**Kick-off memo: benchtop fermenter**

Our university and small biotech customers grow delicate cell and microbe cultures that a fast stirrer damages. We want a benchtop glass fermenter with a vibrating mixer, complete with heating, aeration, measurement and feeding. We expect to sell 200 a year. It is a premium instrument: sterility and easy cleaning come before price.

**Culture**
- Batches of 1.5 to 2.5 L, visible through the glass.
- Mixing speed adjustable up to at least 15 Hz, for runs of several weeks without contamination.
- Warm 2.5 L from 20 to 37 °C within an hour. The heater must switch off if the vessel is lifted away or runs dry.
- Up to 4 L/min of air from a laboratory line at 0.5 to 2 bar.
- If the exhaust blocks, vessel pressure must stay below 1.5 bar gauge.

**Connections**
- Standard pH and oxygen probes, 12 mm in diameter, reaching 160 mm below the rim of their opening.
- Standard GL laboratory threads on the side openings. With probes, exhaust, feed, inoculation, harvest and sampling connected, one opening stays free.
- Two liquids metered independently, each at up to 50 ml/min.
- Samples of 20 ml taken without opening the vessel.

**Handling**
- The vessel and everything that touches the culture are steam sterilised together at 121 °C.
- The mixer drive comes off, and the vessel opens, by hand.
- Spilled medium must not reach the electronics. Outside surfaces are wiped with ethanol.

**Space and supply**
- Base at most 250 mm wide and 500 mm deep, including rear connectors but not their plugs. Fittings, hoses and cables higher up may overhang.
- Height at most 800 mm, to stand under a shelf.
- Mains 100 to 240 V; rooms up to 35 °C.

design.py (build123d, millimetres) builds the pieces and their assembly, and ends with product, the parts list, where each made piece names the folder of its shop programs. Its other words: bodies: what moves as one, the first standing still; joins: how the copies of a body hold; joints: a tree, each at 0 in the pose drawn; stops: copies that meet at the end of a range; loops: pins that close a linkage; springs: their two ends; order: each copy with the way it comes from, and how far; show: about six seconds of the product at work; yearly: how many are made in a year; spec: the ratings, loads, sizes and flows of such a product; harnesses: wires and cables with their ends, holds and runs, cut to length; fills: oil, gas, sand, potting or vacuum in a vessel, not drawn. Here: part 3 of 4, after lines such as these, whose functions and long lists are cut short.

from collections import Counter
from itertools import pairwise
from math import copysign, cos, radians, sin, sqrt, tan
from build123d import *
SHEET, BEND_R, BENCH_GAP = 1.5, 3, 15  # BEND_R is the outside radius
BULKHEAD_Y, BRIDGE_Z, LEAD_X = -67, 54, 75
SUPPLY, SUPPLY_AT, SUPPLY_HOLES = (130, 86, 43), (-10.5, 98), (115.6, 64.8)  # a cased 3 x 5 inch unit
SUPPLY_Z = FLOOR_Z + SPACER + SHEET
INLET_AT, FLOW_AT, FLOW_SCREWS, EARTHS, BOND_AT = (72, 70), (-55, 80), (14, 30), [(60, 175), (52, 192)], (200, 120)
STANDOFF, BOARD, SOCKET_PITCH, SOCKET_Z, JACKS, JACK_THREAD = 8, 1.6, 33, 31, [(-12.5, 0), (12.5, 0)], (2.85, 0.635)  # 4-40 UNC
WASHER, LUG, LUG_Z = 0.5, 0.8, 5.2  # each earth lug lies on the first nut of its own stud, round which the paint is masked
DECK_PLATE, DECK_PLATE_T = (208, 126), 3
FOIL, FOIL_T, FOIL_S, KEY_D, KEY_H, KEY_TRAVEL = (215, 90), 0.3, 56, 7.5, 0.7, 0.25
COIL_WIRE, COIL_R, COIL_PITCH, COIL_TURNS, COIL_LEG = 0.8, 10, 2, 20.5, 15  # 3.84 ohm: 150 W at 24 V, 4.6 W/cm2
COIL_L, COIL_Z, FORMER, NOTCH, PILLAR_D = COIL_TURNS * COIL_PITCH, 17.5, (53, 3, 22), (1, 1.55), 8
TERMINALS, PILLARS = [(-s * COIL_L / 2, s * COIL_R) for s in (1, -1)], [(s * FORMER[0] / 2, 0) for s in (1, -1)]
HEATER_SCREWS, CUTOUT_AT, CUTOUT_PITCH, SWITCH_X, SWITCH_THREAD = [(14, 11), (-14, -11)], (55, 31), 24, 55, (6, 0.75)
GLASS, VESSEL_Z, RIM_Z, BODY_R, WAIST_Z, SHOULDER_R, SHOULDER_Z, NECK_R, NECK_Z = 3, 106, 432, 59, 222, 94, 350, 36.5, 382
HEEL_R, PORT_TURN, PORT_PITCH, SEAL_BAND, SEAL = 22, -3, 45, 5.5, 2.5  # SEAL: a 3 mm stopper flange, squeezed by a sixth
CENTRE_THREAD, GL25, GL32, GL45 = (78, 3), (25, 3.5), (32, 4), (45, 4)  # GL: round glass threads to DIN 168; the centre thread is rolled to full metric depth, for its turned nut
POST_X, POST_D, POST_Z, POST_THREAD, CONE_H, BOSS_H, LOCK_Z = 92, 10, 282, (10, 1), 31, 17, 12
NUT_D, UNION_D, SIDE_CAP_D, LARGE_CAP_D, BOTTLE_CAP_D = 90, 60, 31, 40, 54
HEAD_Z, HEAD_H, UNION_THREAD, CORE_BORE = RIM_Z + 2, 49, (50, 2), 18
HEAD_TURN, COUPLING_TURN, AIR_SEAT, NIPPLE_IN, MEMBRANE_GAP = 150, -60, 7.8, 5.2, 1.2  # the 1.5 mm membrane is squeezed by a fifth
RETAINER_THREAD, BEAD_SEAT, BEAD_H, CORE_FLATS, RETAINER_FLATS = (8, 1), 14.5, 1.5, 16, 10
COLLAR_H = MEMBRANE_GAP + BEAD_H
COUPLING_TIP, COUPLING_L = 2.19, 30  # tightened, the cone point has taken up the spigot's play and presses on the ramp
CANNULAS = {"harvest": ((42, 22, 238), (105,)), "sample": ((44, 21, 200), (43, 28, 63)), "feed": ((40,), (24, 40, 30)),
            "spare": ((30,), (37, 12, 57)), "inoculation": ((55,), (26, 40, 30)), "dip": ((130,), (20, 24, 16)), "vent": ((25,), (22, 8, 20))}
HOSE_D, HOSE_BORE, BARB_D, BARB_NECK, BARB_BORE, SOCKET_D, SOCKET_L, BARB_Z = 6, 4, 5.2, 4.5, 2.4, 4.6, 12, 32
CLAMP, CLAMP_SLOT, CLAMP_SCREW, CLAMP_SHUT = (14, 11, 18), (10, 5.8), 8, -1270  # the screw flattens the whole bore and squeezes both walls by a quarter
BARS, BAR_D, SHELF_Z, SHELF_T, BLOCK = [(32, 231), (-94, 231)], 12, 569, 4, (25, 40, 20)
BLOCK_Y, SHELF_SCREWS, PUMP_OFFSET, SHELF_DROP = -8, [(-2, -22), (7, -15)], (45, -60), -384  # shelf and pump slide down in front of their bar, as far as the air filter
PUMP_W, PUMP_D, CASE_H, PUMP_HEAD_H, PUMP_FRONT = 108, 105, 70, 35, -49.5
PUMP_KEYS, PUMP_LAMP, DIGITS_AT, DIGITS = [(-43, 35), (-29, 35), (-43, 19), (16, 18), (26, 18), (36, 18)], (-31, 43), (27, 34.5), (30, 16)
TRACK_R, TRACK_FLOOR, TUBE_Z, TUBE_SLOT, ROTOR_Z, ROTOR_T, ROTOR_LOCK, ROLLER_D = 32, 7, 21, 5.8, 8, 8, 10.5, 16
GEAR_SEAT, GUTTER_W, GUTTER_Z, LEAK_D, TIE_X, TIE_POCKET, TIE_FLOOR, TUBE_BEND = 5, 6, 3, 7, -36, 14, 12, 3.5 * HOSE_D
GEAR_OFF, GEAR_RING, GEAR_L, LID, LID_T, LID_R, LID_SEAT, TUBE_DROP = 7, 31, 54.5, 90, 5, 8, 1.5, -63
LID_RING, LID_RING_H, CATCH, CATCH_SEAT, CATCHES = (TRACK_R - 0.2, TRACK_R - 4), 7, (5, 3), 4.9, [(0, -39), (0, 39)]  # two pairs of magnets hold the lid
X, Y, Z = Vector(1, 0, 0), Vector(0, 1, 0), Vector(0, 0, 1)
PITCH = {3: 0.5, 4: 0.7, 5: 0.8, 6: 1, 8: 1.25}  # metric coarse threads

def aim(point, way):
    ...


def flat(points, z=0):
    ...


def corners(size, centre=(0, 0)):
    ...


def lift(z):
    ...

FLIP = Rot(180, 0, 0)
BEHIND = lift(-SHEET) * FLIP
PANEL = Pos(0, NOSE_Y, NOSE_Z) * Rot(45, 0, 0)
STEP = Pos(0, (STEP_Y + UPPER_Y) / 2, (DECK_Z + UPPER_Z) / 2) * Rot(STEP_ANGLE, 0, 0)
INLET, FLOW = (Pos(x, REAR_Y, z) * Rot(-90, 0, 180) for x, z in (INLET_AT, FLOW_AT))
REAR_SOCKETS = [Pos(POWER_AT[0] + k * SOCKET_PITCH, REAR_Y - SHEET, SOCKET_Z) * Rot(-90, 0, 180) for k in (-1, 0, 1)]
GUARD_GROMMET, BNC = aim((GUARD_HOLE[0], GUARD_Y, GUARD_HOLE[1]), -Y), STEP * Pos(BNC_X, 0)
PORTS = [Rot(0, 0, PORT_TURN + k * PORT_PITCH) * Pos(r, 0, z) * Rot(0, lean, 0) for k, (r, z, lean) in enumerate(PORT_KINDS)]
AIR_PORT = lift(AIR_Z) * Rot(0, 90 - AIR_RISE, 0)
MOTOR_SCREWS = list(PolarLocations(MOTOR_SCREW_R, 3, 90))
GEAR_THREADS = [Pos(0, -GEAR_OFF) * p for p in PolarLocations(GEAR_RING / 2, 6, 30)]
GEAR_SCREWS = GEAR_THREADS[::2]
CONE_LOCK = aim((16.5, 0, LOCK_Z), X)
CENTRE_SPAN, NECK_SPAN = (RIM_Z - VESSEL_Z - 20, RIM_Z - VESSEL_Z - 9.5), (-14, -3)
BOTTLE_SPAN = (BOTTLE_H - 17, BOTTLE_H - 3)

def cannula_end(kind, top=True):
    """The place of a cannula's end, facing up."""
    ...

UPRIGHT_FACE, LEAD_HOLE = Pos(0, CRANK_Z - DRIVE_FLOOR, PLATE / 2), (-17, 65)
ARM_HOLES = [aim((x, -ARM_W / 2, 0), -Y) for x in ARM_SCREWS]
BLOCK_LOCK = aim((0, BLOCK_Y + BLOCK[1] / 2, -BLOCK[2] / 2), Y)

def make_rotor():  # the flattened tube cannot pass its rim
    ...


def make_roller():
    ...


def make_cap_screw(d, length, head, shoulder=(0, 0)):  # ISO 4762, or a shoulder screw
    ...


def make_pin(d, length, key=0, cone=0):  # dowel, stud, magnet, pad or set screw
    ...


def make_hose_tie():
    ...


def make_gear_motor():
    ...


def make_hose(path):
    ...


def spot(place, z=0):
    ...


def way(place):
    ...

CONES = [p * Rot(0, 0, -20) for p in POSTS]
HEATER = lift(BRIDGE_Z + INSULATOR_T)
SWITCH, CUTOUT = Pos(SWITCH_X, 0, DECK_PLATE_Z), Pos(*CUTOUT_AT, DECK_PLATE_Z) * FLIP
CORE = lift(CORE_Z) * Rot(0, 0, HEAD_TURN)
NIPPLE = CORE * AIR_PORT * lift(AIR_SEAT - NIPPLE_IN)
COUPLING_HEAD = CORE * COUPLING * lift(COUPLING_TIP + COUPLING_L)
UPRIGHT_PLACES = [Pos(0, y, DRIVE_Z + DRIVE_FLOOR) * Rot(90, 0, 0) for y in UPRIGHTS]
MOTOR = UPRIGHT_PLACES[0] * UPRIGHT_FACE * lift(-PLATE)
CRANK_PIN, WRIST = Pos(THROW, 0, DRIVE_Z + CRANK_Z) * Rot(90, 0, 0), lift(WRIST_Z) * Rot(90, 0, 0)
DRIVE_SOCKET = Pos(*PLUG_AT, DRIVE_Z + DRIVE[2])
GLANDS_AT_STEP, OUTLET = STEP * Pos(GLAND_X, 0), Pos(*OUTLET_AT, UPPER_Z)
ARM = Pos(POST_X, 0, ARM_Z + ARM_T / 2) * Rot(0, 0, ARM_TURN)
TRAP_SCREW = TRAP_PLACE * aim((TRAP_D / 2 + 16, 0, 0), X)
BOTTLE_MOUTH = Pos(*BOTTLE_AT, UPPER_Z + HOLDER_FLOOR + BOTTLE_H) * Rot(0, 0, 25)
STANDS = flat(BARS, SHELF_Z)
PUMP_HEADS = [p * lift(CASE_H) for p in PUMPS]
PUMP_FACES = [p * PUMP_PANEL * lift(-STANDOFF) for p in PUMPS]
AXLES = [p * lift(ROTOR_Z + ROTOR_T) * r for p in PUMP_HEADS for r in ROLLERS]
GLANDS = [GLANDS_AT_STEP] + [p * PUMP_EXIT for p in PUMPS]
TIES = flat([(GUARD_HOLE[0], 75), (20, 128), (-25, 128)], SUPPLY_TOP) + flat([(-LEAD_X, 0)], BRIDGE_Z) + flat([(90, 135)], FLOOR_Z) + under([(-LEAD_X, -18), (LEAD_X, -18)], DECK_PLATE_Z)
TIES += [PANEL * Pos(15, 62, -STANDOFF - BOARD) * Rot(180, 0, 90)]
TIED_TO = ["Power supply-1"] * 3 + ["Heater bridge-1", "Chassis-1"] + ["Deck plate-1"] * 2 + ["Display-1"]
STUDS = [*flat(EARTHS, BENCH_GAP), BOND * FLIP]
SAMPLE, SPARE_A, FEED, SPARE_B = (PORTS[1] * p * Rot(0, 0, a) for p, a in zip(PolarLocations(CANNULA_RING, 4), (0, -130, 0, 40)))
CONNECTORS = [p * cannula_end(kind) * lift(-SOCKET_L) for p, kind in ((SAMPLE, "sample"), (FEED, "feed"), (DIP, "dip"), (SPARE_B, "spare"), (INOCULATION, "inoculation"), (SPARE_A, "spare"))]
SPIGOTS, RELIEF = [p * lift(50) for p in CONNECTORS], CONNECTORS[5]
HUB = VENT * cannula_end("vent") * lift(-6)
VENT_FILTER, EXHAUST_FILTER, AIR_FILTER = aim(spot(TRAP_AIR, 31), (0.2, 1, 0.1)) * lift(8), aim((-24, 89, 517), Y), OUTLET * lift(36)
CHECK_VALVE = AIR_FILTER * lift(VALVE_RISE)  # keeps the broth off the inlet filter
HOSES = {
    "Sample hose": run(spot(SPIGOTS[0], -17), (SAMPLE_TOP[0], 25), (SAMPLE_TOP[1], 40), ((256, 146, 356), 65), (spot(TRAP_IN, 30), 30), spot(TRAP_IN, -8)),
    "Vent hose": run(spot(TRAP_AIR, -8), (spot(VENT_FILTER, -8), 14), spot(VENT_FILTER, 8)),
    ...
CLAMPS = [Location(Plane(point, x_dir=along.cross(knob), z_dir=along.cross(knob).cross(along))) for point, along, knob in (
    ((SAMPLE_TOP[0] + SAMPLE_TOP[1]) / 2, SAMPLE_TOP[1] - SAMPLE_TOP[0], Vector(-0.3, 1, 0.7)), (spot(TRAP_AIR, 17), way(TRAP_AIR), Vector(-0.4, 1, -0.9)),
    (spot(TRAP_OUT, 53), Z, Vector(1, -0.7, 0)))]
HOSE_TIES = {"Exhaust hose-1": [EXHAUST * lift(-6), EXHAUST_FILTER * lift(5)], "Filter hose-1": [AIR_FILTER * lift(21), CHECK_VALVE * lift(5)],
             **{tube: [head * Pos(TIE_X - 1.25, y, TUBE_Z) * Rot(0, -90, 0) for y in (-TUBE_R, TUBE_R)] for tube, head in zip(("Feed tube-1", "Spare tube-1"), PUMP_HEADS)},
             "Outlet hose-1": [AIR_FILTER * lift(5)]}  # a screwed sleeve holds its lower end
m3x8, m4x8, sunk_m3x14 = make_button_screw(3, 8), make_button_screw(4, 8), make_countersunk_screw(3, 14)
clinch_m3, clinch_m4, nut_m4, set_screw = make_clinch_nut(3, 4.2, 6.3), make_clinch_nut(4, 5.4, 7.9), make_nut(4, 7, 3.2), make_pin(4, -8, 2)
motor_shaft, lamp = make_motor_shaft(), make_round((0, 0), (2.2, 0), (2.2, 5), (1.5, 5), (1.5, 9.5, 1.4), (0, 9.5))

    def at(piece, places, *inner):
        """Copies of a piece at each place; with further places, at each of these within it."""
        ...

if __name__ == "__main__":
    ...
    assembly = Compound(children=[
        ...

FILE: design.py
        *at(make_pin(*CATCH), PUMP_HEADS, *flat(CATCHES, PUMP_HEAD_H - LID_SEAT)),  # Lid magnet
        *at(make_pin(*CATCH), PUMP_HEADS, *flat(CATCHES, PUMP_HEAD_H - LID_SEAT - CATCH[1])),  # Head magnet
        *at(make_gear_motor(), PUMP_HEADS),  # Gear motor
        *at(motor_shaft, PUMP_HEADS),  # Gear motor shaft
        *at(m3x8, PUMP_HEADS, *[lift(GEAR_SEAT) * p for p in GEAR_SCREWS]),  # Gear screw
        *at(make_rotor(), PUMP_HEADS, lift(ROTOR_Z)),  # Rotor
        *at(set_screw, PUMP_HEADS, aim((0, 10.5, ROTOR_Z + ROTOR_LOCK), Y)),  # Rotor screw
        *at(make_roller(), AXLES),  # Roller
        *at(make_cap_screw(4, 8, 9, (5, 10)), AXLES),  # Roller axle
        Location() * make_hose(HOSES["Sample hose"]),  # Sample hose-1
        Location() * make_hose(HOSES["Vent hose"]),  # Vent hose-1
        Location() * make_hose(HOSES["Drain hose"]),  # Drain hose-1
        Location() * make_hose(HOSES["Exhaust hose"]),  # Exhaust hose-1
        Location() * make_hose(HOSES["Outlet hose"]),  # Outlet hose-1
        Location() * make_hose(HOSES["Filter hose"]),  # Filter hose-1
        Location() * make_hose(HOSES["Feed tube"]),  # Feed tube-1
        Location() * make_hose(HOSES["Spare tube"]),  # Spare tube-1
        *at(make_hose_tie(), sum(HOSE_TIES.values(), [])),  # Hose tie
    ])


# The product

def thread(size, start, end, place=Location(), male=True):
    return {"male": male, "d": size[0], "pitch": size[1], "from": list(spot(place, start)), "to": list(spot(place, end))}


def inside(*words):
    return thread(*words, male=False)


def made(material, finish, *names):
    return {name: {"folder": name.lower().replace(" ", "_").replace("-", "_"), "material": material, "finish": finish} for name in names}


def standard(size, *names, finish="stainless steel"):
    return {name: {"bought": size, "finish": finish} for name in names}


def unit(what, material, finish, grams, *threads):
    return {"bought": what, "material": material, "finish": finish, "grams": grams, "threads": list(threads)}


def some(name, first, last=None):
    return [f"{name}-{k}" for k in range(first, (last or first) + 1)]


def of_pump(k, name, count=1, before=0):
    return some(name, before + (k - 1) * count + 1, before + k * count)


def join(kind, copies, other):
    return [[copy, other, kind] for copy in copies]


def put(copies, direction=None, travel=30, **more):
    step = {"put": [copies] if isinstance(copies, str) else copies, **more}
    return step if direction is None else {**step, "from": direction, "travel": travel}


def both_sides(copies, sign=1, travel=15):
    return [put(copies[:len(copies) // 2], sign * X, travel), put(copies[len(copies) // 2:], -sign * X, travel)]


def group(name, *steps):
    return {"group": name, "steps": list(steps)}


def joint(name, kind, place, span=None, on="frame", **more):
    return {"name": name, "type": kind, "on": on, "moves": name, "at": spot(place), "axis": way(place), **({"range": span} if span else {}), **more}


THREADS = {
    "Vessel": [thread(CENTRE_THREAD, *CENTRE_SPAN)], "Side neck": [thread(GL25, *NECK_SPAN)], "Large neck": [thread(GL32, *NECK_SPAN)],
    "Bottle": [thread(GL45, *BOTTLE_SPAN)], "Bottle cap": [inside(GL45, -20, -3)], "Side cap": [inside(GL25, -15.5, 0)], "Large cap": [inside(GL32, -17, -3)],
    "Large nut": [inside(CENTRE_THREAD, -19, -9)], "Head": [thread(UNION_THREAD, HEAD_H - 8, HEAD_H)], "Union nut": [inside(UNION_THREAD, -8, 0)],
    "Core": [inside(RETAINER_THREAD, BEAD_H, 14), inside((5, 0.8), 2, AIR_SEAT, AIR_PORT)], "Retainer": [thread(RETAINER_THREAD, COLLAR_H + 2, 13.2)], "Air nipple": [thread((5, 0.8), 0, 5)],
    "Vessel switch": [thread(SWITCH_THREAD, 0, 9)], "Deck plate": [inside(SWITCH_THREAD, 0, DECK_PLATE_T, Pos(SWITCH_X, 0))],
    "Air outlet": [thread((8, PITCH[8]), -10, -SHEET), thread((8, 1), 5, 11)],
    "Post": [thread(POST_THREAD, -12, 2)], "Foot cone": [inside(POST_THREAD, BOSS_H, CONE_H)],
    **dict.fromkeys(("Connector body", "Relief body"), [thread((8, 1), 26, BARB_Z)]), **dict.fromkeys(("Connector sleeve", "Relief sleeve"), [inside((8, 1), 0, 8.5)])}
YELLOW, DARK, BROWN, BLACK, STEEL, MILKY = "#f0a400 paint", "#38383b paint", "#5a3428 plastic", "black plastic", "stainless steel", "#eeeeea plastic"
ANODISED = "#1c1c1e anodised"
MIXER_MOTOR = "flat brushless motor 43 mm, 24 V 50 W, 0.13 N m, speed electronics built in"  # run to 1200 rpm, where it gives 16 W
GEAR_MOTOR = "geared stepper motor NEMA 14, 24 V drive, 0.5 A, 37 mm spur gearhead 19:1, 35 rpm, 0.7 N m"  # 0.6 microlitres a step
PLUNGER_SWITCH = "sealed plunger switch, bush M6 x 0.75, closed when pressed, 5 mm travel, 2 N, 24 V 10 A, 125 C"
PIECES = {
    **made("steel DC01", DARK, "Chassis"), **made("steel DC01", YELLOW, "Cover"), **made("steel DC01", "zinc steel", "Bulkhead", "Heater bridge", "Splash guard"),
    **made("PET", BROWN, "Keypad foil", "Pump foil"), **made("PET", "clear", "Display pane"), **made("FR4", "green", "Power board", "Panel board", "Pump board"),
    **made("brass C260", "gold", "Reflector"), **made("ceramic steatite", "white", "Insulator", "Coil former"), **made("kanthal FeCrAl", "steel", "Heating coil"),
    **made("stainless steel 303", STEEL, "Air outlet", "Foot base", "Foot cone", "Post", "Rear bar", "Eccentric", "Drive rod"),
    **made("stainless steel 304", STEEL, "Holder ear", "Holder ring", "Heater terminal", "Relief spring", "Coupling spring"),
    **made("stainless steel 316L", STEEL, "Core", "Retainer", "Shaft", "Air nipple", "Luer hub", *[f"{kind.title()} cannula" for kind in CANNULAS]),
    **made("borosilicate glass 3.3", "clear", "Vessel", "Side neck", "Large neck", "Condenser", "Sampling trap", "Bottle"),
    **made("silicone", MILKY, "Membrane", "Disc", "Sparger", "Probe stopper", "Cannula stopper", "Blind stopper", "Four-way stopper", "Bottle stopper", "Blind cap"),
    **made("silicone", "#c8701e plastic", "Seat ring"), **made("silicone", "black rubber", "End cap", "Cannula cap"),
    **made("PP", BLACK, "Side cap", "Large cap"), **made("PP", "#1446a0 plastic", "Bottle cap"), **made("PPSU", BLACK, "Head", "Large nut", "Tube clamp"),
    **made("PEEK", "#bfa98e plastic", "Connector body", "Connector sleeve", "Relief body", "Relief sleeve"), **made("PSU", "clear amber", "Bottle holder"),
    **made("aluminium 6061-T6", ANODISED, "Union nut", "Drive neck", "Drive floor", "Drive lid"), **made("aluminium 6063-T6", ANODISED, "Drive sleeve"),
    **made("aluminium 6061-T6", "aluminium", "Drive upright", "Connecting rod", "Shelf block", "Rotor"), **made("aluminium 5052-H32", "aluminium", "Shelf", "Deck plate"),
    **made("aluminium 5052-H32", YELLOW, "Pump case"), **made("aluminium 5052-H32", "#1c1c1e paint", "Pump side", "Pump slotted side"),
    **made("acetal (POM)", BLACK, "Trap arm", "Pump head", "Pump lid"), **made("acetal (POM)", "white plastic", "Roller"),
    **standard("CLINCH M4", "Cover nut", "Bulkhead nut", "Bridge nut", "Foot nut", "Lip nut"), **standard("CLINCH M3", "Heater nut", "Case nut"),
    **standard("STANDOFF M3x8", "Standoff"), **standard("STUD M4x12", "Earth stud"), **standard("ISO4032 M4", "Earth nut", "Terminal nut"),
    **standard("ISO7380 M4x8", "Cover screw", "Lip screw", "Side screw", "Foot screw", "Controller screw", "Ear screw"), **standard("ISO7380 M4x10", "Shelf screw"),
    **standard("ISO7380 M3x16", "Supply screw"), **standard("ISO7380 M3x8", "Board screw", "Sleeve screw", "Pump screw", "Gear screw"),
    **standard("ISO7380 M3x12", "Heater screw"), **standard("ISO7380 M6x12", "Bolt"), **standard("ISO4762 M4x16", "Neck screw"),
    **standard("ISO10642 M3x14", "Frame screw"), **standard("ISO10642 M3x10", "Motor screw"), **standard("ISO10642 M3x20", "Arm screw"),
    **standard("ISO4026 M4x8", "Cone screw", "Eccentric screw", "Rotor screw"), **standard("ISO4035 M8", "Outlet nut"), **standard("STUD M3x10", "Cut-out stud"), **standard("ISO4032 M3", "Cut-out nut"),
    "Wrist pin": unit("hardened dowel pin 4 m6 x 12, steel, ISO 8734", "hardened steel, 60 HRC", "ground steel", 1.2),
    **standard("BEARING 6802", "Bearing inner ring", "Bearing outer ring"), **standard("MAGNET 20x3", "Magnet"), **standard("MAGNET 5x3", "Lid magnet", "Head magnet"),
    **standard("FOOT 10x5", "Pump foot", finish="black rubber"), **standard("GLAND M12", "Cable gland", finish=BLACK),
    "Gland nut": unit("gland locknut M12 x 1.5", "PA6", BLACK, 1, inside((12, 1.5), 0, 4)),
    "Tie mount": unit("self-adhesive cable tie mount 19 x 19", "PA6", "white plastic", 0.8),
    "Rear socket": unit("D-sub 9 socket, angled, board mount, 5 A", "steel", "nickel", 8, *[inside(JACK_THREAD, -6, 0, p) for p in flat(JACKS)]),
    "Jack screw": unit("D-sub jack screw 4-40 x 6, hexagon 5", "brass", "nickel", 0.8, thread(JACK_THREAD, -6, 0)),
    "Supply spacer": unit("aluminium round spacer M3 x 8, plain, outside 6", "aluminium", "aluminium", 0.4),
    "Grommet": {**unit("rubber grommet for a 16 mm hole, 16 x 12, 1.5 mm panel", "rubber", "black rubber", 1.4), "flexible": True},
    "Vessel switch": unit(PLUNGER_SWITCH, "stainless steel 304", STEEL, 8), "Switch plunger": unit(PLUNGER_SWITCH, "stainless steel 304", STEEL, 0.9),
    "Check valve": unit("duckbill check valve, silicone in PP, hose barbs, autoclavable", "PP", "white plastic", 1.5),
    "Toothed washer": unit("toothed lock washer M4", "spring steel", "zinc steel", 0.15), **standard("DIN137 M3", "Wave washer"),
    "Lead grommet": unit("rubber sleeve grommet 5 x 7 x 8", "rubber", "black rubber", 0.2),
    "Rubber foot": unit("rubber foot 20 x 15, screw hole M4, 9 kg", "rubber", "black rubber", 5),
    "Power supply": unit("enclosed power supply 100-240 V to 24 V 320 W, fanless, overload protected, 130 x 86 x 43", "aluminium", "aluminium", 650, *[inside((3, 0.5), 0, 5.5, p) for p in flat(corners(SUPPLY_HOLES))]),
    "Mains inlet": unit("snap-in power entry module C14, 250 V, with two-pole switch and 4 A fuse", "PA6", BLACK, 25),  # fuse and switch come linked to its pins
    "Flow controller": unit("thermal mass flow controller, air 0-5 L/min, 24 V 4 W", "aluminium", "aluminium", 210, *[inside((4, 0.7), -8, 0, Pos(0, y)) for y in FLOW_SCREWS]),
    "Display": unit("backlit LCD module 4004, 40 x 4, 190 x 54, I2C, 5 V 1 W", "glass", "#d8e020 plastic", 110),
    "Lamp": unit("LED 3 mm yellow, on a 5 mm spacer", "epoxy", "yellow plastic", 0.3),
    "BNC socket": unit("insulated BNC bulkhead socket, shell isolated from the panel by its moulded flange and bush", "PBT", "nickel", 7, thread((9.5, 0.8), -10, 0)),
    "BNC nut": unit("panel nut 3/8-32", "brass", "nickel", 1, inside((9.5, 0.8), 0, 2.5)), "BNC plug": unit("BNC cable plug", "brass", "nickel", 11),

    "Thermal cut-out": unit("bimetal thermostat cut-out, 80 C, opens when hot, self-holding until the power is switched off, 24 V 10 A", "phenolic", BLACK, 6),
    "Oxygen probe": unit("Clark oxygen sensor, 12 x 160, autoclavable", "PEEK", "#2a2626 plastic", 60),
    "pH probe": unit("pH electrode with Pt100 sensor, 12 x 160, autoclavable", "glass", "#b9b4ac plastic", 55, thread((12, 1), 28, 36)),
    "pH plug": unit("multi-pin electrode plug", "stainless steel 316", STEEL, 40, inside((12, 1), 28, 36)),
    "Gas filter": unit("PTFE disc filter 0.2 um, 50 mm, hose barbs", "PP", "white plastic", 10), "Vent filter": unit("PTFE disc filter 0.2 um, 25 mm, Luer cones", "PP", "white plastic", 3),
    "Guide bush": unit("sintered bronze bush 12 x 16 x 12", "sintered bronze", "bronze", 7), "Wrist bush": unit("sintered bronze bush 4 x 8 x 4", "sintered bronze", "bronze", 1),
    "Mixer motor": unit(MIXER_MOTOR, "steel", "steel", 150, *[inside((3, 0.5), -5, 0, p) for p in MOTOR_SCREWS]), "Mixer motor shaft": unit(MIXER_MOTOR, "steel", "steel", 6),
    "Gear motor": unit(GEAR_MOTOR, "steel", "zinc steel", 163, *[inside((3, 0.5), 0, -3, p) for p in GEAR_THREADS]), "Gear motor shaft": unit(GEAR_MOTOR, "steel", "steel", 7),
    "Drive socket": unit("M12 panel connector, front mount, 4 pins, 4 A", "zinc", "nickel", 6, thread((12, 1), -8, 0), thread((12, 1), 2, 10)),
    "Drive plug": unit("M12 cable connector, 4 contacts, 4 A", "zinc", "dark grey plastic", 12, inside((12, 1), 2.5, 10)),
    "Coupling screw": unit("knurled thumb screw M4 x 30, head 16, with cone point", "stainless steel 316", STEEL, 8, thread((4, 0.7), 1 - COUPLING_L, 0)),
    "Trap screw": unit("nylon thumb screw M5 x 16, head 15, with rubber tip", "PA6", BLACK, 3, thread((5, 0.8), -16, 0)),
    "Clamp screw": unit("PVDF thumb screw M8 x 16, head 12", "PVDF", "white plastic", 2.2, thread((8, 1.25), -16, 0)),
    "Block screw": unit("thumb screw M5 x 10, plastic head 20", "steel", BLACK, 5, thread((5, 0.8), -10, 0)),
    "Roller axle": unit("shoulder screw 5 x 10, M4, stainless A2", "stainless steel 304", STEEL, 4, thread((4, 0.7), -8, -2)),
    **dict.fromkeys(("Panel key", "Panel key stem"), unit("tactile switch 6 x 6 x 8.5, through-hole, 1.6 N", "PA6", BLACK, 0.2)),
    **dict.fromkeys(("Pump key", "Pump button"), unit("tactile switch 6 x 6 with round cap, surface mount, 2.6 N", "PA6", BLACK, 0.25)),
    "Pump display": unit("three-digit LED display module 30 x 16, I2C, 5 V", "epoxy", "#4a4a14 plastic", 4),
    "Connector seal": unit("silicone tubing 3 x 5, cut 7 long", "silicone", MILKY, 0.1), "Relief ball": unit("silicone valve ball 6 mm", "silicone", MILKY, 0.13),
    "Nipple washer": unit("PTFE sealing ring M5, 5.1 x 7.8 x 1", "PTFE", "white plastic", 0.06),
    "Hose tie": {**unit("cable tie 2.5 x 100, nylon, 80 N", "PA6", MILKY, 0.2), "flexible": True},
    "Ring sleeve": {**unit("slit silicone tubing 5 x 8", "silicone", "#b4b0b0 plastic", 7), "flexible": True},
    **{name: {**unit("silicone tubing 4 x 6", "silicone", MILKY, round(0.018 * path.length, 1)), "flexible": True, "tube": HOSE_D} for name, path in HOSES.items()}}
PIECES["Membrane"]["flexible"] = True

OUT, UP_STEP = way(PANEL), way(STEP)
PORT_STOPPERS = ["Probe stopper-1", "Four-way stopper-1", "Cannula stopper-1", "Probe stopper-3", "Probe stopper-2", "Cannula stopper-2", "Blind stopper-1", "Blind stopper-2"]
PORT_CAPS, PORT_NECKS = ([f"Side {name}-1", f"Large {name}-1", *some(f"Side {name}", 2, 7)] for name in ("cap", "neck"))
CONNECTED = ["Sample cannula-1", "Feed cannula-1", "Dip cannula-1", "Spare cannula-2", "Inoculation cannula-1", "Spare cannula-1"]
CONNECTOR_BODIES = [*some("Connector body", 1, 5), "Relief body-1"]
HOSE_ENDS = {"Sample hose-1": ["Connector body-1", "Sampling trap-1", "Tube clamp-1"], "Vent hose-1": ["Sampling trap-1", "Vent filter-1", "Tube clamp-2"],
             "Drain hose-1": ["Sampling trap-1", "Tube clamp-3"], "Exhaust hose-1": ["Condenser-1", "Gas filter-1"], "Outlet hose-1": ["Air outlet-1", "Gas filter-2"],
             "Feed tube-1": ["Connector body-2", "Connector body-3"], "Filter hose-1": ["Gas filter-2", "Check valve-1"]}


def earth_nuts(first, direction):
    return [put(f"{name}-{k}", direction) for k in (first, first + 1) for name in ("Toothed washer", "Earth nut")]


def close_port(k):
    return [put(PORT_STOPPERS[k], way(PORTS[k]), 22), put(PORT_CAPS[k], way(PORTS[k]), 22)]


def swing_in(kind, place, angle, straight):
    """A long bent cannula enters its neck tip first, and then swings out toward the wall."""
    swung = place * Rot(0, angle, 0)
    return put(f"{kind.title()} cannula-1", turn={"at": spot(place), "axis": place.y_axis.direction, "angle": angle},
               path=[way(swung) * straight, way(swung * cannula_end(kind, False)) * 280])


def pump_order(k):
    one = lambda name: f"{name}-{k}"
    return [group(f"pump {k}", put(one("Pump case")), *both_sides(of_pump(k, "Case nut", 4), -1), put(of_pump(k, "Standoff", 4, 14), -Y),
                  put(f"Cable gland-{k + 1}", Y), put(f"Gland nut-{k + 1}", -Y),
                  group(f"pump board {k}", put(one("Pump board")), put(of_pump(k, "Pump key", 6) + of_pump(k, "Pump button", 6) + [one("Pump display"), f"Lamp-{k + 1}"], -Y)),
                  put(f"@pump board {k}", path=[15 * Y, 80 * Z]), put(of_pump(k, "Board screw", 4, 14), Y, 10), put(one("Pump foil"), -Y), put(of_pump(k, "Pump foot", 4), -Z),
                  put(one("Pump side"), X), put(of_pump(k, "Pump screw", 8)[:2], X),
                  group(f"pump head {k}", put(one("Pump head")), put(of_pump(k, "Head magnet", 2), Z), put([one("Gear motor"), one("Gear motor shaft")], -Z), put(of_pump(k, "Gear screw", 3), Z, 45),
                        put(one("Rotor"), Z), put(one("Rotor screw"), Y, 55), put(of_pump(k, "Roller", 3), Z), put(of_pump(k, "Roller axle", 3), Z)),
                  put(f"@pump head {k}", Z, 70), put(of_pump(k, "Pump screw", 8)[2:4], X), put(one("Pump slotted side"), -X), put(of_pump(k, "Pump screw", 8)[4:], -X)),
            put(f"@pump {k}", Z), group(f"pump lid {k}", put(one("Pump lid")), put(of_pump(k, "Lid magnet", 2), -Z))]


ORDER = [
    put("Chassis-1"), put(some("Foot nut", 1, 4), Z), put(some("Standoff", 1, 4) + some("Earth stud", 1, 2), -Z), put(some("Rubber foot", 1, 4), -Z), put(some("Foot screw", 1, 4), -Z),
    put(some("Lip nut", 1, 2), -Y), *earth_nuts(1, Z), *earth_nuts(3, Z), group("power board", put("Power board-1"), put(some("Rear socket", 1, 3), Z)),
    put("@power board", path=[-12 * Y, 130 * Z]), put(some("Jack screw", 1, 6), Y), put(some("Board screw", 1, 4), Z),
    put(some("Supply spacer", 1, 4), Z), put("Splash guard-1", Z, 130), put("Grommet-3", -Y),
    put("Power supply-1", Z, 130), put(some("Supply screw", 1, 4), -Z), put("Mains inlet-1", Y), put("Flow controller-1", path=[-20 * Y, 80 * Z]), put(some("Controller screw", 1, 2), Y),
    group("heater", put("Heater bridge-1"), *both_sides(some("Bridge nut", 1, 2), -1), put(some("Heater nut", 1, 2), -Z),
          group("terminals", put("Insulator-1"), put(some("Heater terminal", 1, 2), Z), put(["Terminal nut-1", "Terminal nut-3"], -Z)),
          put("@terminals", Z), put(["Terminal nut-2", "Terminal nut-4"], -Z), put("Reflector-1", Z), put(some("Wave washer", 1, 2), Z),
          put(some("Heater screw", 1, 2), Z, 60), group("coil", put("Coil former-1"), put("Heating coil-1", X, 50, lead=COIL_PITCH, at=spot(HEATER, COIL_Z))), put("@coil", Z, 50)),
    put("@heater", Z, 100), *both_sides(["Side screw-3", "Side screw-6"]),
    group("bulkhead", put("Bulkhead-1"), *both_sides(some("Bulkhead nut", 1, 4), -1)), put("@bulkhead", Z, 100), put(some("Tie mount", 1, 5), Z),
    *both_sides(some("Side screw", 1, 2) + some("Side screw", 4, 5)),
    group("cover", put("Cover-1"), *both_sides(some("Cover nut", 1, 4), -1), put("Cover nut-5", Z, 8), put(some("Standoff", 5, 14), OUT), put("Earth stud-3", X), *earth_nuts(5, -X),
          put("Display-1", -OUT, 12), group("panel board", put("Panel board-1"), put(["Lamp-1", *some("Panel key", 1, 16), *some("Panel key stem", 1, 16)], OUT)), put("@panel board", path=[-10 * OUT, 60 * Y]),
          put(some("Board screw", 5, 14), -OUT), group("foil", put("Keypad foil-1"), put("Display pane-1", -OUT)), put("@foil", OUT),
          put(["Cable gland-1", "BNC socket-1"], UP_STEP), put(["Gland nut-1", "BNC nut-1"], -UP_STEP), put("Air outlet-1", Z), put("Outlet nut-1", -Z),
          group("deck plate", put("Deck plate-1"), put(some("Cut-out stud", 1, 2), Z), put(["Vessel switch-1", "Switch plunger-1"], -Z), put("Thermal cut-out-1", -Z), put(some("Cut-out nut", 1, 2), -Z)),
          put(some("Grommet", 1, 2), Z), put(some("Foot base", 1, 2), Z), put("@deck plate", -Z), put(some("Bolt", 1, 2), -Z), put(some("Tie mount", 6, 8), -Z)),
    put("@cover", Z, 130), *both_sides(some("Cover screw", 1, 4)), put("Cover screw-5", -Z), put(some("Lip screw", 1, 2), Y),
    put(some("Rear bar", 1, 2), Z, 130), put(some("Bolt", 3, 4), -Z), put("Seat ring-1", Z),
    put(some("Foot cone", 1, 2), Z), *[put(f"Cone screw-{k}", way(p * CONE_LOCK), 12) for k, p in enumerate(CONES, 1)], put(some("Post", 1, 2), Z),
    put("Trap arm-1", Z, 80), put(some("Arm screw", 1, 2), way(ARM * ARM_HOLES[0])),
    group("holder", put("Holder ring-1"), put(some("Holder ear", 1, 2), Z), put(some("Ring sleeve", 1, 2), in_place="opened")), put("@holder", Z), put(some("Ear screw", 1, 2), Z),
    group("vessel", put("Vessel-1"), *[put(neck, way(port)) for neck, port in zip(PORT_NECKS, PORTS)]), put("@vessel", Z, 200),
    swing_in("harvest", PORTS[5], 6, 29), *close_port(5), swing_in("sample", SAMPLE, 6, 18), *[put(copy, along="Sample cannula-1") for copy in (PORT_STOPPERS[1], PORT_CAPS[1])],
    group("mixer", put("Shaft-1"), put("Retainer-1", Z), put("Membrane-1", Z), put("Core-1", Z), *[put(f"Disc-{k}", -Z, 160) for k in (3, 2, 1)], put("Sparger-1", -Z), put("Head-1", Z, 60)),
    put("@mixer", Z, 330), put("Large nut-1", Z, 80), put("Nipple washer-1", way(NIPPLE)), put("Air nipple-1", way(NIPPLE)),
    *[step for k in (0, 2, 3, 4, 6, 7) for step in close_port(k)], put("Cannula cap-1", way(PORTS[5])),
    put(["Feed cannula-1", *some("Spare cannula", 1, 2)], way(PORTS[1]), 65), put("Inoculation cannula-1", way(PORTS[2]), 65), put("Condenser-1", way(PORTS[3]), 40),
    put("Oxygen probe-1", way(PORTS[0]), 170), put("pH probe-1", way(PORTS[4]), 170), put("pH plug-1", way(PORTS[4])), put("BNC plug-1", UP_STEP, 12),
    group("drive", put("Drive floor-1"), put("Drive upright-1", Z), put(some("Frame screw", 1, 2), -Z), put(["Mixer motor-1", "Mixer motor shaft-1"], Y), put([*some("Motor screw", 1, 3), "Lead grommet-1"], -Y),
          group("neck", put("Drive neck-1"), put("Guide bush-1", -Z), put("Guide bush-2", Z), put("Union nut-1", Z, 70)), put("@neck", -Z), put(some("Neck screw", 1, 4), Z),
          group("crank", put("Connecting rod-1"), put(["Bearing inner ring-1", "Bearing outer ring-1"], Y), put("Wrist bush-1", Y), put("Eccentric-1", Y)),
          put("@crank", -Y), put("Eccentric screw-1", X), put("Drive rod-1", -Z, 100), put("Wrist pin-1", -Y), put("Drive upright-2", Z, 90), put(some("Frame screw", 3, 4), -Z),
          put("Drive lid-1", Z), put(some("Frame screw", 5, 8), Z), put("Drive socket-1", Z), put("Drive sleeve-1", Z, 110), *both_sides(some("Sleeve screw", 1, 6))),
    put("@drive", Z), *[put(f"Coupling {name}-1", way(COUPLING_HEAD), 35) for name in ("spring", "screw")], put("Drive plug-1", Z), put("Sampling trap-1", Z, 70), put("Trap screw-1", way(TRAP_SCREW)),
    group("bottle holder", put("Bottle holder-1"), put("Magnet-1", -Z)), put("@bottle holder", Z), put("Bottle-1", Z, 40), put("Bottle stopper-1", Z), put("Bottle cap-1", Z),
    put(["Dip cannula-1", "Vent cannula-1"], Z, 140), put("Luer hub-1", way(HUB)), put("Vent filter-2", way(HUB)),
    *[put(copy, way(p), 15) for k, p in enumerate(CONNECTORS) for copy in (f"Connector seal-{k + 1}", CONNECTOR_BODIES[k])], put("End cap-1", way(CONNECTORS[4])),
    *[put(f"Relief {name}-1", way(RELIEF)) for name in ("ball", "spring", "sleeve")], *[put(copy, way(CONNECTORS[3])) for copy in ("Blind cap-1", "Connector sleeve-4")],
    put(some("Shelf block", 1, 2), Z), put(some("Block screw", 1, 2), Y), put(some("Shelf", 1, 2), Z), put(some("Shelf screw", 1, 4), Z), *pump_order(1), *pump_order(2),
    *[put(f"{name}-1", in_place="threaded") for name in HOSES if name not in ("Outlet hose", "Filter hose")], put("Outlet hose-1", Z), put("Connector sleeve-5", Z), put("@pump lid 1", Z), put("@pump lid 2", Z),
    *[put(f"Connector sleeve-{k}", along=hose) for k, hose in ((1, "Sample hose-1"), (2, "Feed tube-1"), (3, "Feed tube-1"))],
    *[step for k, hose in enumerate(list(HOSE_ENDS)[:3], 1) for step in (put(f"Tube clamp-{k}", along=hose), put(f"Clamp screw-{k}", way(CLAMPS[k - 1]), 15))],
    put("Vent filter-1", way(VENT_FILTER)), put("Gas filter-1", Y, 12), put("Gas filter-2", Z, 12), put("Filter hose-1", Z, 12), put("Check valve-1", Z, 12), put(some("Hose tie", 1, 9), in_place="tied")]


# Wiring

def end(on, by, place, z=0, **more):
    return {"on": on, "by": by, "at": spot(place, z), "out": way(place), **more}


def plug(board, ref, **more):
    return {"board": board, "ref": ref, **more}


def drape(*points):
    curve = Spline(*points)
    return [curve @ (k / 24) for k in range(25)]


def rear_plug(k, **more):
    return end(f"Rear socket-{k + 1}", "D-sub 9", REAR_SOCKETS[k], 6, row=X, keyed="labels", **more)


def ties(*numbers):
    return {f"t{k}": {"tie": f"Tie mount-{k}", "at": spot(TIES[k - 1], 7.3), "along": TIES[k - 1].y_axis.direction} for k in numbers}


def gland(k):
    return {"gland": {"by": f"Cable gland-{k}", "at": spot(GLANDS[k - 1], 7), "along": way(GLANDS[k - 1])}}


def lead(name, after, a, b, via, cores=(), holds=None, laid=(), **cable):
    """A harness with two ends: loose wires, or a cable of some kind. Cores are (net, pin, pin, colour, amps); laid holds for its first run."""
    inner = ({"cables": [{**cable, "from": "a", "to": "b", **({"cores": [[net, str(i), str(j), *rest] for net, i, j, *rest in cores]} if cores else {})}]} if cable
             else {"wires": [[net, f"a.{i}", f"b.{j}", *rest] for net, i, j, *rest in cores]})
    via = ["a", *via, "b"]
    stops = [k for k, item in enumerate(via) if isinstance(item, str)]
    runs = [{"via": via[i:j + 1], **dict(() if i else laid)} for i, j in pairwise(stops)]
    return {"name": name, "after": after, "ends": {"a": a, "b": b}, "holds": holds or {}, "runs": runs, **inner}


def four(nets, amps, size="", pins=(1, 2, 3, 4)):
    """Supply, ground and two signals."""
    return [(net, k + 1, pins[k], f"{size} {colour}".strip(), amps if k < 2 else 0.01) for k, (net, colour) in enumerate(zip(nets.split(), ("red", "black", "white", "yellow")))]


SUPPLY_END = lambda y: end("Power supply-1", "ferrule", aim((SUPPLY_AT[0] + SUPPLY[0] / 2, y, SUPPLY_Z + 15), X), row=Y, pitch=9.5)
EARTH_END = lambda k, out: end(f"Earth stud-{k + 1}", "ring M4", aim(spot(STUDS[k], LUG_Z), out), row=way(STUDS[k]))
COIL_ENDS = [end(f"Heater terminal-{k + 1}", "ring M4", aim((*TERMINALS[k], BRIDGE_Z - 3.2), s * Y), row=-Z) for k, s in enumerate((1, -1))]
CUTOUT_ENDS = [end("Thermal cut-out-1", "spade 6.3", CUTOUT * Pos(s * 5, 0), 11, row=Y) for s in (-1, 1)]
SWITCH_ENDS = [end("Vessel switch-1", "lead", SWITCH * FLIP * Pos(0, s * 2.5), 20) for s in (-1, 1)]
EARTH, HOT, D_SUB = "0.75 mm2 green-yellow", "1 mm2 silicone", (1, 5, 2, 3)
DRESSED = {"dressed": True}  # the pH and mixer cables are only draped by hand, and hang freely
# The glass electrode has a coaxial core, screened by its reference; then the four wires of the Pt100, and the outer screen
PH_CORES = [("GLASS", 2, "black"), ("REF", 1, "red"), ("FORCE", 4, "white"), ("PTHI", 5, "grey"), ("PTLO", 6, "blue"), ("GND", 7, "green"), ("GND", 8, "yellow")]
HARNESSES = [
    {"name": "Mains", "after": "Tie mount-5", "holds": {**ties(5), "y": {"at": (88, 165, 42), "along": (0, 1, 0.8)}},
     "ends": {"inlet": end("Mains inlet-1", "spade 4.8", INLET * FLIP, 24, row=Z, pitch=12), "supply": SUPPLY_END(72), "earth": EARTH_END(0, (1, 1, 0))},
     "runs": [{"via": ["inlet", 60, "y", 39, "t5", 90, "supply"], "cover": "sleeve"}, ["earth", 40, "y"]],
     "wires": [["L", "inlet.3", "supply.1", "0.75 mm2 brown", 3], ["N", "inlet.2", "supply.2", "0.75 mm2 blue", 3], ["PE", "inlet.1", "earth.1", EARTH], ["PE", "earth.1", "supply.3", EARTH]]},
    lead("Cover bond", "Tie mount-5", EARTH_END(1, Y), EARTH_END(2, -Z), [195, (48, 215, 50), (45, 175, 85), (80, 165, 85)], [("PE", 1, 1, EARTH)]),
    lead("Supply", "Tie mount-5", SUPPLY_END(130), plug("Power board-1", "J1"), [100, (74, 146, 42), (45, 162, 38)], [("GND", 1, 1, "1.5 mm2 black", 10), ("VIN", 2, 2, "1.5 mm2 red", 10)]),
    {"name": "Heater", "after": "Tie mount-5", "holds": ties(1, 2), "ends": {"board": plug("Power board-1", "J2"), "coil": COIL_ENDS[0], "cut-out": CUTOUT_ENDS[0]},
     "runs": [["board", 108, (37, 193, 48), (24, 162, 72), "t2", 55, "t1", 105, (25, 44, 74), (5, 42, 54), "coil"], ["t1", 105, (29, 44, 74), (34, 38, 48), (48, 33, 48), "cut-out"]],
     "wires": [["FUSED", "board.1", "cut-out.1", f"{HOT} red", 6.3], ["HEAT", "board.2", "coil.1", f"{HOT} white", 6.3]]},
    lead("Guard link", "Cut-out nut-1", SWITCH_ENDS[0], CUTOUT_ENDS[1], [55, (56, 6, 62), (60, 24, 59)], [("GUARDED", 1, 1, f"{HOT} red", 6.3)]),
    lead("Heater link", "Tie mount-5", COIL_ENDS[1], SWITCH_ENDS[1], [105, (24, -42, 53), (42, -48, 60), (56, -32, 65), (56, -10, 67)], [("SEATED", 1, 1, f"{HOT} red", 6.3)]),
    lead("Flow lead", "Tie mount-5", end("Flow controller-1", "lead", FLOW * aim((0, -12, -50), -Y)), plug("Power board-1", "J4"), [50], four("AIR24 GND SET FLOW", 0.2, "AWG26")),
    lead("Panel link", "Tie mount-5", plug("Power board-1", "J3"), plug("Panel board-1", "J1"), [90, (-12, 165, 70), "t3", 148, (-35, 95, 73), (-70, 55, 62), "t4", 165, (-70, -67, 62), (-45, -85, 30)],
         four("+5V GND CMD REPLY", 0.25, "AWG24"), ties(3, 4)),
    lead("Display lead", "Tie mount-8", end("Display-1", "solder", PANEL * Pos(-33, 70) * FLIP, STANDOFF + BOARD, row=X, pitch=2.54), plug("Panel board-1", "J2"), [45],
         four("+5V GND SDA SCL", 0.2, "AWG26")),
    lead("Oxygen lead", "Tie mount-8", end("BNC socket-1", "solder", BNC * FLIP, 10), plug("Panel board-1", "J3"),
         [148, (79, 88, 95), (77, 65, 78), "t7", 130, (68, -75, 76), "t8", 100, (-30, -85, 38)], [("CATHODE", 1, 1, "white", 0), ("REF", 2, 2, "black", 0)], ties(7, 8), kind="coax", d=2.8),
    lead("Oxygen cable", "BNC plug-1", end("Oxygen probe-1", "lead", PORTS[0], 110), end("BNC socket-1", "BNC", BNC, 32, drawn="BNC plug-1"),  # its slack hangs in one bow
         [610, (130, 10, 512), (140, 35, 470), (135, 80, 363), (120, 110, 290), (90, 120, 220), (50, 105, 165), (42, 70, 150), (62, 32, 165)], kind="1x0.14 screened silicone flex cable", d=3),
    lead("pH cable", "Tie mount-8", end("pH probe-1", "M12 8", PORTS[4], 98, drawn="pH plug-1", after="pH plug-1"), plug("Panel board-1", "J4", fitted_in_place=True),  # the electrode has a screw plug of its own kind
         [675, *drape((-123, 10, 525), (-120, 24, 567), (-105, 52, 589), (-93, 88, 565), (-96, 100, 480), (-146, 66, 300), (-143, 42, 250), (-104, 17, 182)),
          "gland", 172, (-82, 88, 88), (-88, 55, 70), "t6", 128, (-80, -64, 62), (-76, -92, 34)],
         [(net, k, pin, colour, 0.001) for k, (net, pin, colour) in enumerate(PH_CORES, 1)],
         {**gland(1), **ties(6)}, laid=DRESSED, kind="7x0.14 screened electrode cable with a low-noise coax core", d=5),
    lead("Mixer lead", "Drive socket-1", end("Mixer motor-1", "lead", aim(spot(MOTOR, -20), (-1, 0, 2)), 21.5), end("Drive socket-1", "solder", DRIVE_SOCKET * FLIP, 8, row=X, pitch=2),
         [60, spot(UPRIGHT_PLACES[0] * Pos(*LEAD_HOLE))], four("MIX24 GND SPEED TACH", 2.1, "AWG24")),
    lead("Mixer cable", "Drive plug-1", end("Drive socket-1", "M12 4", DRIVE_SOCKET, 36, drawn="Drive plug-1"), rear_plug(0),
         [965, (-18, -5, 674), (-28, 5, 680), (-39, 16, 672), *drape((-48, 28, 641), (-74, 52, 534), (-96, 64, 403), (-162, 84, 274), (-170, 92, 225), (-143, 110, 133), (-130, 200, 24), (-122, 295, 8), (-88, 322, 20))],
         four("MIX24 GND SPEED TACH", 2.1, pins=D_SUB), laid=DRESSED, kind="4x0.25 cable", d=4.6),
    *[lead(f"Pump lead {k}", f"@pump head {k}", end(f"Gear motor-{k}", "lead", PUMP_HEADS[k - 1] * aim((0, -GEAR_OFF, 4.5 - GEAR_L), -X), 17.5), plug(f"Pump board-{k}", "J2"),
           [70, *[spot(PUMP_HEADS[k - 1] * Pos(p)) for p in ((-38, -7, -50), (-41, -10, -30), (-26, -18, -28))]],
           [(f"M{pin}", pin, pin, f"AWG26 {colour}", 0.5) for pin, colour in enumerate(("black", "green", "red", "blue"), 1)]) for k in (1, 2)],
    *[lead(f"Pump cable {k}", f"Pump foil-{k}", plug(f"Pump board-{k}", "J1", fitted_in_place=True), rear_plug(3 - k, after=f"@pump {k}"),
           [93, "gland", 670, (x + 15, y + 60, 570), (x / 1.3, y + 115, 90)], four(f"+24V>PUMP{'AB'[k - 1]}24 GND CMD REPLY", 0.55, pins=D_SUB), gland(k + 1), kind="4x0.25 cable", d=5)
      for k, (x, y) in enumerate(BARS, 1)],
    lead("Inner air hose", "Tie mount-5", end("Flow controller-1", "fitting", FLOW * BEHIND, 75), end("Air outlet-1", "fitting", OUTLET * FLIP, 19),  # both ends go over barbs
         [150, (-42, 125, 84), (-50, 92, 82)], kind="PU hose 6x4", d=HOSE_D),
    lead("Air hose", "Check valve-1", end("Check valve-1", "fitting", CHECK_VALVE, 26), end("Air nipple-1", "fitting", NIPPLE, 35),  # both ends go over barbs and are tied
         [337, (-96, 88, 305), (-120, 50, 415), (-95, 42, 460)], kind="white silicone hose 6x4", d=HOSE_D)]


# Handling: joint value against N, or N mm for what is screwed

def act(name, joint, grip, place, hold, by, *curve):
    return {"act": name, "joint": joint, "from": curve[0][0], "to": curve[-1][0], "grip": grip, "at": spot(place), "hold": hold, "by": by, "curve": curve, "source": "worked"}


START_KEY = PUMP_FACES[0] * Pos(*PUMP_KEYS[2], 10.5)
ACTS = [
    act("tighten the large nut", "large nut", "Large nut-1", Pos(NUT_D / 2, 0, RIM_Z), "Vessel-1", [["Large nut-1", "Head-1"]], (1170, 30), (60, 40), (30, 1100), (0, 2500)),
    act("push a stopper in", "stopper", "Blind stopper-2", PORTS[7] * lift(SEAL), "Vessel-1", [["Blind stopper-2", "Side neck-7"]], (18, 0), (6, 4), (0, 23)),
    act("screw cap on a side neck", "side cap", "Side cap-7", PORTS[7] * Pos(SIDE_CAP_D / 2, 0, -5), "Vessel-1", [["Side cap-7", "Blind stopper-2"]], (1290, 10), (50, 15), (25, 230), (0, 500)),
    act("push the probe in", "oxygen probe", "Oxygen probe-1", PORTS[0] * Pos(9, 0, 40), "Vessel-1", [["Probe stopper-1", "Oxygen probe-1"]], (165, 0), (152, 19), (0, 19)),
    act("plug the probe in", "probe plug", "BNC plug-1", BNC * Pos(7, 0, 10), "Cover-1", ["the contacts and bayonet of the bought plug"], (8, 0), (4, 5), (1, 15), (0, 8)),
    act("screw cap on the bottle", "bottle cap", "Bottle cap-1", BOTTLE_MOUTH * Pos(BOTTLE_CAP_D / 2, 0, -7), "Bottle-1", [["Bottle cap-1", "Bottle stopper-1"]], (1620, 15), (45, 20), (20, 750), (0, 1500)),
    act("fix the drive on the head", "union nut", "Union nut-1", Pos(UNION_D / 2, 0, HEAD_Z + HEAD_H), "Head-1", [["Union nut-1", "Drive neck-1"]], (1440, 20), (10, 25), (0, 2000)),
    act("couple the drive rod", "coupling screw", "Coupling screw-1", COUPLING_HEAD * Pos(8, 0, 2), "Head-1", ["Coupling spring-1", ["Coupling screw-1", "Drive rod-1"]], (1440, 4), (29, 6), (4, 10), (0, 250)),
    act("take the lid off a pump", "pump lid 1", "Pump lid-1", PUMP_HEADS[0] * Pos(LID / 2, 0, PUMP_HEAD_H + 2), "Pump head-1", some("Lid magnet", 1, 2), (0, 9), (1, 4), (4, 1), (20, 0.6)),
    act("raise a pump shelf", "shelf", "Shelf-2", STANDS[1] * Pos(*PUMP_OFFSET), "Rear bar-2", [["Shelf block-2", "Rear bar-2"]], (SHELF_DROP, 15), (0, 15)),  # from under the pump, so that the block does not cock
    act("key press", "pump key", "Pump button-3", START_KEY, "Pump case-1", ["the dome of the bought switch"], (0, 0), (-0.12, 2.6), (-0.2, 1.4), (-KEY_TRAVEL, 3)),
    act("shut a tube clamp", "clamp 3", "Clamp screw-3", CLAMPS[2] * Pos(6, 0, 21), "Tube clamp-3", [["Clamp screw-3", "Drain hose-1"]], (0, 1), (-1120, 12), (CLAMP_SHUT, 60))]

ON_SHELF = [*[f"{name}-2" for name in ("Shelf", "Shelf block", "Pump case", "Pump side", "Pump slotted side", "Pump foil", "Pump board", "Pump display", "Pump head", "Gear motor")],
            *[copy for kind in (("Shelf screw", 2), ("Pump foot", 4), ("Case nut", 4), ("Pump screw", 8), ("Pump key", 6), ("Pump button", 6), ("Gear screw", 3), ("Head magnet", 2),
                                ("Standoff", 4, 14), ("Board screw", 4, 14), ("Hose tie", 2, 4)) for copy in of_pump(2, *kind)], "Lamp-3", "Cable gland-3", "Gland nut-3", "Spare tube-1"]
CARRIERS = ["frame", "shelf"]  # the first shelf slides like the second, but stands fixed with its feed tube
THREADLOCKED = {"Core-1": ["Retainer-1"], "Deck plate-1": ["Vessel switch-1"], "Rear bar-1": ["Bolt-3"], "Rear bar-2": ["Bolt-4"],
                "Eccentric-1": ["Eccentric screw-1"], "Mixer motor-1": some("Motor screw", 1, 3), "Drive neck-1": some("Neck screw", 1, 4),
                "Drive floor-1": [f"Sleeve screw-{k}" for k in (1, 2, 4, 5)], "Drive upright-1": [f"Frame screw-{k}" for k in (1, 2, 5, 6)],
                "Drive upright-2": [f"Frame screw-{k}" for k in (3, 4, 7, 8)] + ["Sleeve screw-3", "Sleeve screw-6"],
                **{f"Rotor-{k}": [f"Rotor screw-{k}", *of_pump(k, "Roller axle", 3)] for k in (1, 2)},
                **{f"Gear motor-{k}": of_pump(k, "Gear screw", 3) for k in (1, 2)}, **{f"Foot cone-{k}": [f"Post-{k}", f"Cone screw-{k}"] for k in (1, 2)}}

product = {
    "name": "Benchtop glass fermenter with vibromixer", "yearly": 200,
    "pieces": {name: {**piece, **({"threads": THREADS[name]} if name in THREADS else {})} for name, piece in PIECES.items()},
    "bodies": {
        "frame": ["Chassis-1"], "crank": ["Mixer motor shaft-1", "Eccentric-1", "Eccentric screw-1", "Bearing inner ring-1"],
        "link": ["Connecting rod-1", "Bearing outer ring-1", "Wrist bush-1"],
        "mixer": ["Drive rod-1", "Wrist pin-1", "Core-1", "Coupling spring-1", "Air nipple-1", "Nipple washer-1", "Retainer-1", "Shaft-1", "Sparger-1", *some("Disc", 1, 3)],
        "large nut": ["Large nut-1"], "union nut": ["Union nut-1"], "side cap": ["Side cap-7"], "stopper": ["Blind stopper-2"], "oxygen probe": ["Oxygen probe-1"],
        "bottle cap": ["Bottle cap-1"], **{f"clamp {k}": [f"Clamp screw-{k}"] for k in (1, 2, 3)}, **{f"pump lid {k}": [f"Pump lid-{k}", *of_pump(k, "Lid magnet", 2)] for k in (1, 2)},
        **{f"rotor {k}": [f"Rotor-{k}", f"Gear motor shaft-{k}", f"Rotor screw-{k}", *of_pump(k, "Roller axle", 3)] for k in (1, 2)},
        **{f"roller {k}": [f"Roller-{k}"] for k in range(1, 7)}, "pump key": ["Pump button-3"], "probe plug": ["BNC plug-1"],
        "coupling screw": ["Coupling screw-1"], "probe cap": ["Side cap-1"], "relief": ["Relief ball-1"], "shelf screw": ["Block screw-2"], "shelf": ON_SHELF},
    "joins": [
        *join("press", some("Foot nut", 1, 4) + some("Lip nut", 1, 2) + some("Standoff", 1, 4) + some("Earth stud", 1, 2), "Chassis-1"), ["Mains inlet-1", "Chassis-1", "snap"],
        *join("press", some("Cover nut", 1, 5) + some("Standoff", 5, 14) + ["Earth stud-3"], "Cover-1"), ["Seat ring-1", "Cover-1", "rests"], *join("glue", ["Cover-1", "Display pane-1"], "Keypad foil-1"),
        *[j for tapped, screws in THREADLOCKED.items() for j in join("glue", screws, tapped)],  # medium threadlocker
        *[[f"Tie mount-{k}", base, "glue"] for k, base in enumerate(TIED_TO, 1)], *join("solder", some("Rear socket", 1, 3), "Power board-1"),
        *join("press", some("Bulkhead nut", 1, 4), "Bulkhead-1"), *join("press", some("Bridge nut", 1, 2) + some("Heater nut", 1, 2), "Heater bridge-1"),
        *join("press", some("Cut-out stud", 1, 2), "Deck plate-1"), *join("snap", some("Grommet", 1, 2), "Cover-1"), ["Grommet-3", "Splash guard-1", "snap"], ["Coil former-1", "Insulator-1", "rests"],
        *join("crimp", some("Heater terminal", 1, 2), "Heating coil-1"), *join("solder", ["Lamp-1", *some("Panel key", 1, 16)], "Panel board-1"),
        *join("weld", some("Holder ear", 1, 2), "Holder ring-1"), ["Shaft-1", "Retainer-1", "weld"], ["Luer hub-1", "Vent cannula-1", "weld"],  # TIG; the hub by laser
        *join("press", some("Ring sleeve", 1, 2), "Holder ring-1"),  # the slit tubing only clasps the wire
        *join("press", some("Disc", 1, 3) + ["Sparger-1"], "Shaft-1"),  # stretched into grooves, whose shoulders carry the stroke
        *join("weld", PORT_NECKS, "Vessel-1"),  # fused in the flame and then annealed as one
        ["Vessel-1", "Seat ring-1", "rests"], *[[*pair, "press"] for pair in zip(PORT_STOPPERS[:7], PORT_NECKS)], ["Bottle stopper-1", "Bottle-1", "press"],
        ["pH probe-1", "Probe stopper-2", "press"], ["Condenser-1", "Probe stopper-3", "press"], ["Harvest cannula-1", "Cannula stopper-2", "press"],
        ["Inoculation cannula-1", "Cannula stopper-1", "press"], *join("press", CONNECTED[:2] + some("Spare cannula", 1, 2), "Four-way stopper-1"), *join("press", ["Dip cannula-1", "Vent cannula-1"], "Bottle stopper-1"),
        *[j for k, pair in enumerate(zip(CONNECTED, CONNECTOR_BODIES), 1) for j in join("press", pair, f"Connector seal-{k}")],
        ["Blind cap-1", "Connector body-4", "press"], ["End cap-1", "Connector body-5", "press"], ["Cannula cap-1", "Harvest cannula-1", "press"],
        *[j for k, (hose, places) in enumerate(HOSE_TIES.items()) for j in join("clamp", some("Hose tie", 2 * k + 1, 2 * k + len(places)), hose)],
        ["Vent filter-2", "Luer hub-1", "press"], *[j for hose, ends in HOSE_ENDS.items() for j in join("clamp" if hose in HOSE_TIES else "press", ends, hose)],  # an open tube clamp slides on its hose
        *join("press", some("Guide bush", 1, 2), "Drive neck-1"), ["Wrist bush-1", "Connecting rod-1", "press"], ["Bearing outer ring-1", "Connecting rod-1", "glue"],  # retaining compound
        ["Bearing inner ring-1", "Eccentric-1", "press"], ["Wrist pin-1", "Drive rod-1", "press"], ["Lead grommet-1", "Drive upright-1", "press"],
        ["Trap arm-1", "Post-1", "clamp"],  # with their screws undone, arm and trap slide and turn
        ["Magnet-1", "Bottle holder-1", "glue"], ["Magnet-1", "Cover-1", "magnet"], ["Bottle-1", "Bottle holder-1", "rests"],
        *[j for k in (1, 2) for j in join("glue", of_pump(k, "Pump foot", 4) + [f"Pump foil-{k}"], f"Pump case-{k}") + join("rests", of_pump(k, "Pump foot", 4), f"Shelf-{k}")
          + join("press", of_pump(k, "Case nut", 4) + of_pump(k, "Standoff", 4, 14), f"Pump case-{k}")
          + join("press", of_pump(k, "Lid magnet", 2), f"Pump lid-{k}") + join("press", of_pump(k, "Head magnet", 2), f"Pump head-{k}")
          + join("solder", of_pump(k, "Pump key", 6) + [f"Pump display-{k}", f"Lamp-{k + 1}"], f"Pump board-{k}")]],
    "joints": [
        joint("crank", "hinge", MOTOR), joint("link", "hinge", CRANK_PIN, on="crank"), joint("mixer", "slide", CORE),
        joint("coupling screw", "screw", COUPLING_HEAD, [0, 3420], on="mixer", pitch=PITCH[4], comes_out=True, holds_by=["Coupling screw-1", "Drive rod-1"]),  # four turns free the rod
        joint("large nut", "screw", lift(RIM_Z), [0, 1170], pitch=CENTRE_THREAD[1], comes_out=True),
        joint("union nut", "screw", lift(HEAD_Z + HEAD_H), [0, 1440], pitch=UNION_THREAD[1], comes_out=True),  # with the coupling screw undone, the drive then lifts off
        joint("side cap", "screw", PORTS[7], [0, 1860], pitch=GL25[1], comes_out=True),  # the other ports open alike
        joint("probe cap", "screw", PORTS[0], [0, 305], pitch=GL25[1]),  # up to the probe's collar; it comes off once the probe is out
        joint("relief", "slide", RELIEF, [0, 2], holds_by="load"),
        joint("shelf", "slide", STANDS[1], [SHELF_DROP, 0], after={"shelf screw": 360}, holds_by=["Block screw-2", "Rear bar-2"]),  # it can also swing on its bar
        joint("shelf screw", "screw", STANDS[1] * BLOCK_LOCK, [0, 2700], on="shelf", pitch=PITCH[5], comes_out=True),
        joint("stopper", "slide", PORTS[7], [0, 18], comes_out=True, after={"side cap": 1860}, holds_by=["Blind stopper-2", "Side neck-7"]),
        joint("probe plug", "slide", BNC, [0, 8], comes_out=True, holds_by=["BNC plug-1", "BNC socket-1"]),  # its bayonet ring turns first
        joint("oxygen probe", "slide", PORTS[0], [0, 165], comes_out=True, after={"probe cap": 270}, holds_by=["Probe stopper-1", "Oxygen probe-1"]),
        joint("bottle cap", "screw", BOTTLE_MOUTH, [0, 1620], pitch=GL45[1], comes_out=True),
        *[joint(f"clamp {k}", "screw", p, [CLAMP_SHUT, 0], pitch=PITCH[CLAMP_SCREW]) for k, p in enumerate(CLAMPS, 1)],  # from shut to full bore; the screw can also be taken out
        *[joint(f"pump lid {k}", "slide", p, [0, 20], on=CARRIERS[k - 1], loose=True) for k, p in enumerate(PUMP_HEADS, 1)],
        joint("pump key", "slide", START_KEY, [-KEY_TRAVEL, 0], holds_by=["Pump button-3", "Pump key-3"]),
        *[joint(f"rotor {k}", "hinge", p, on=CARRIERS[k - 1]) for k, p in enumerate(PUMP_HEADS, 1)],
        *[joint(f"roller {k + 1}", "hinge", p, on=f"rotor {k // 3 + 1}") for k, p in enumerate(AXLES)]],
    "stops": [{"joint": "coupling screw", "at": 0, "between": ["Coupling screw-1", "Drive rod-1"]}],
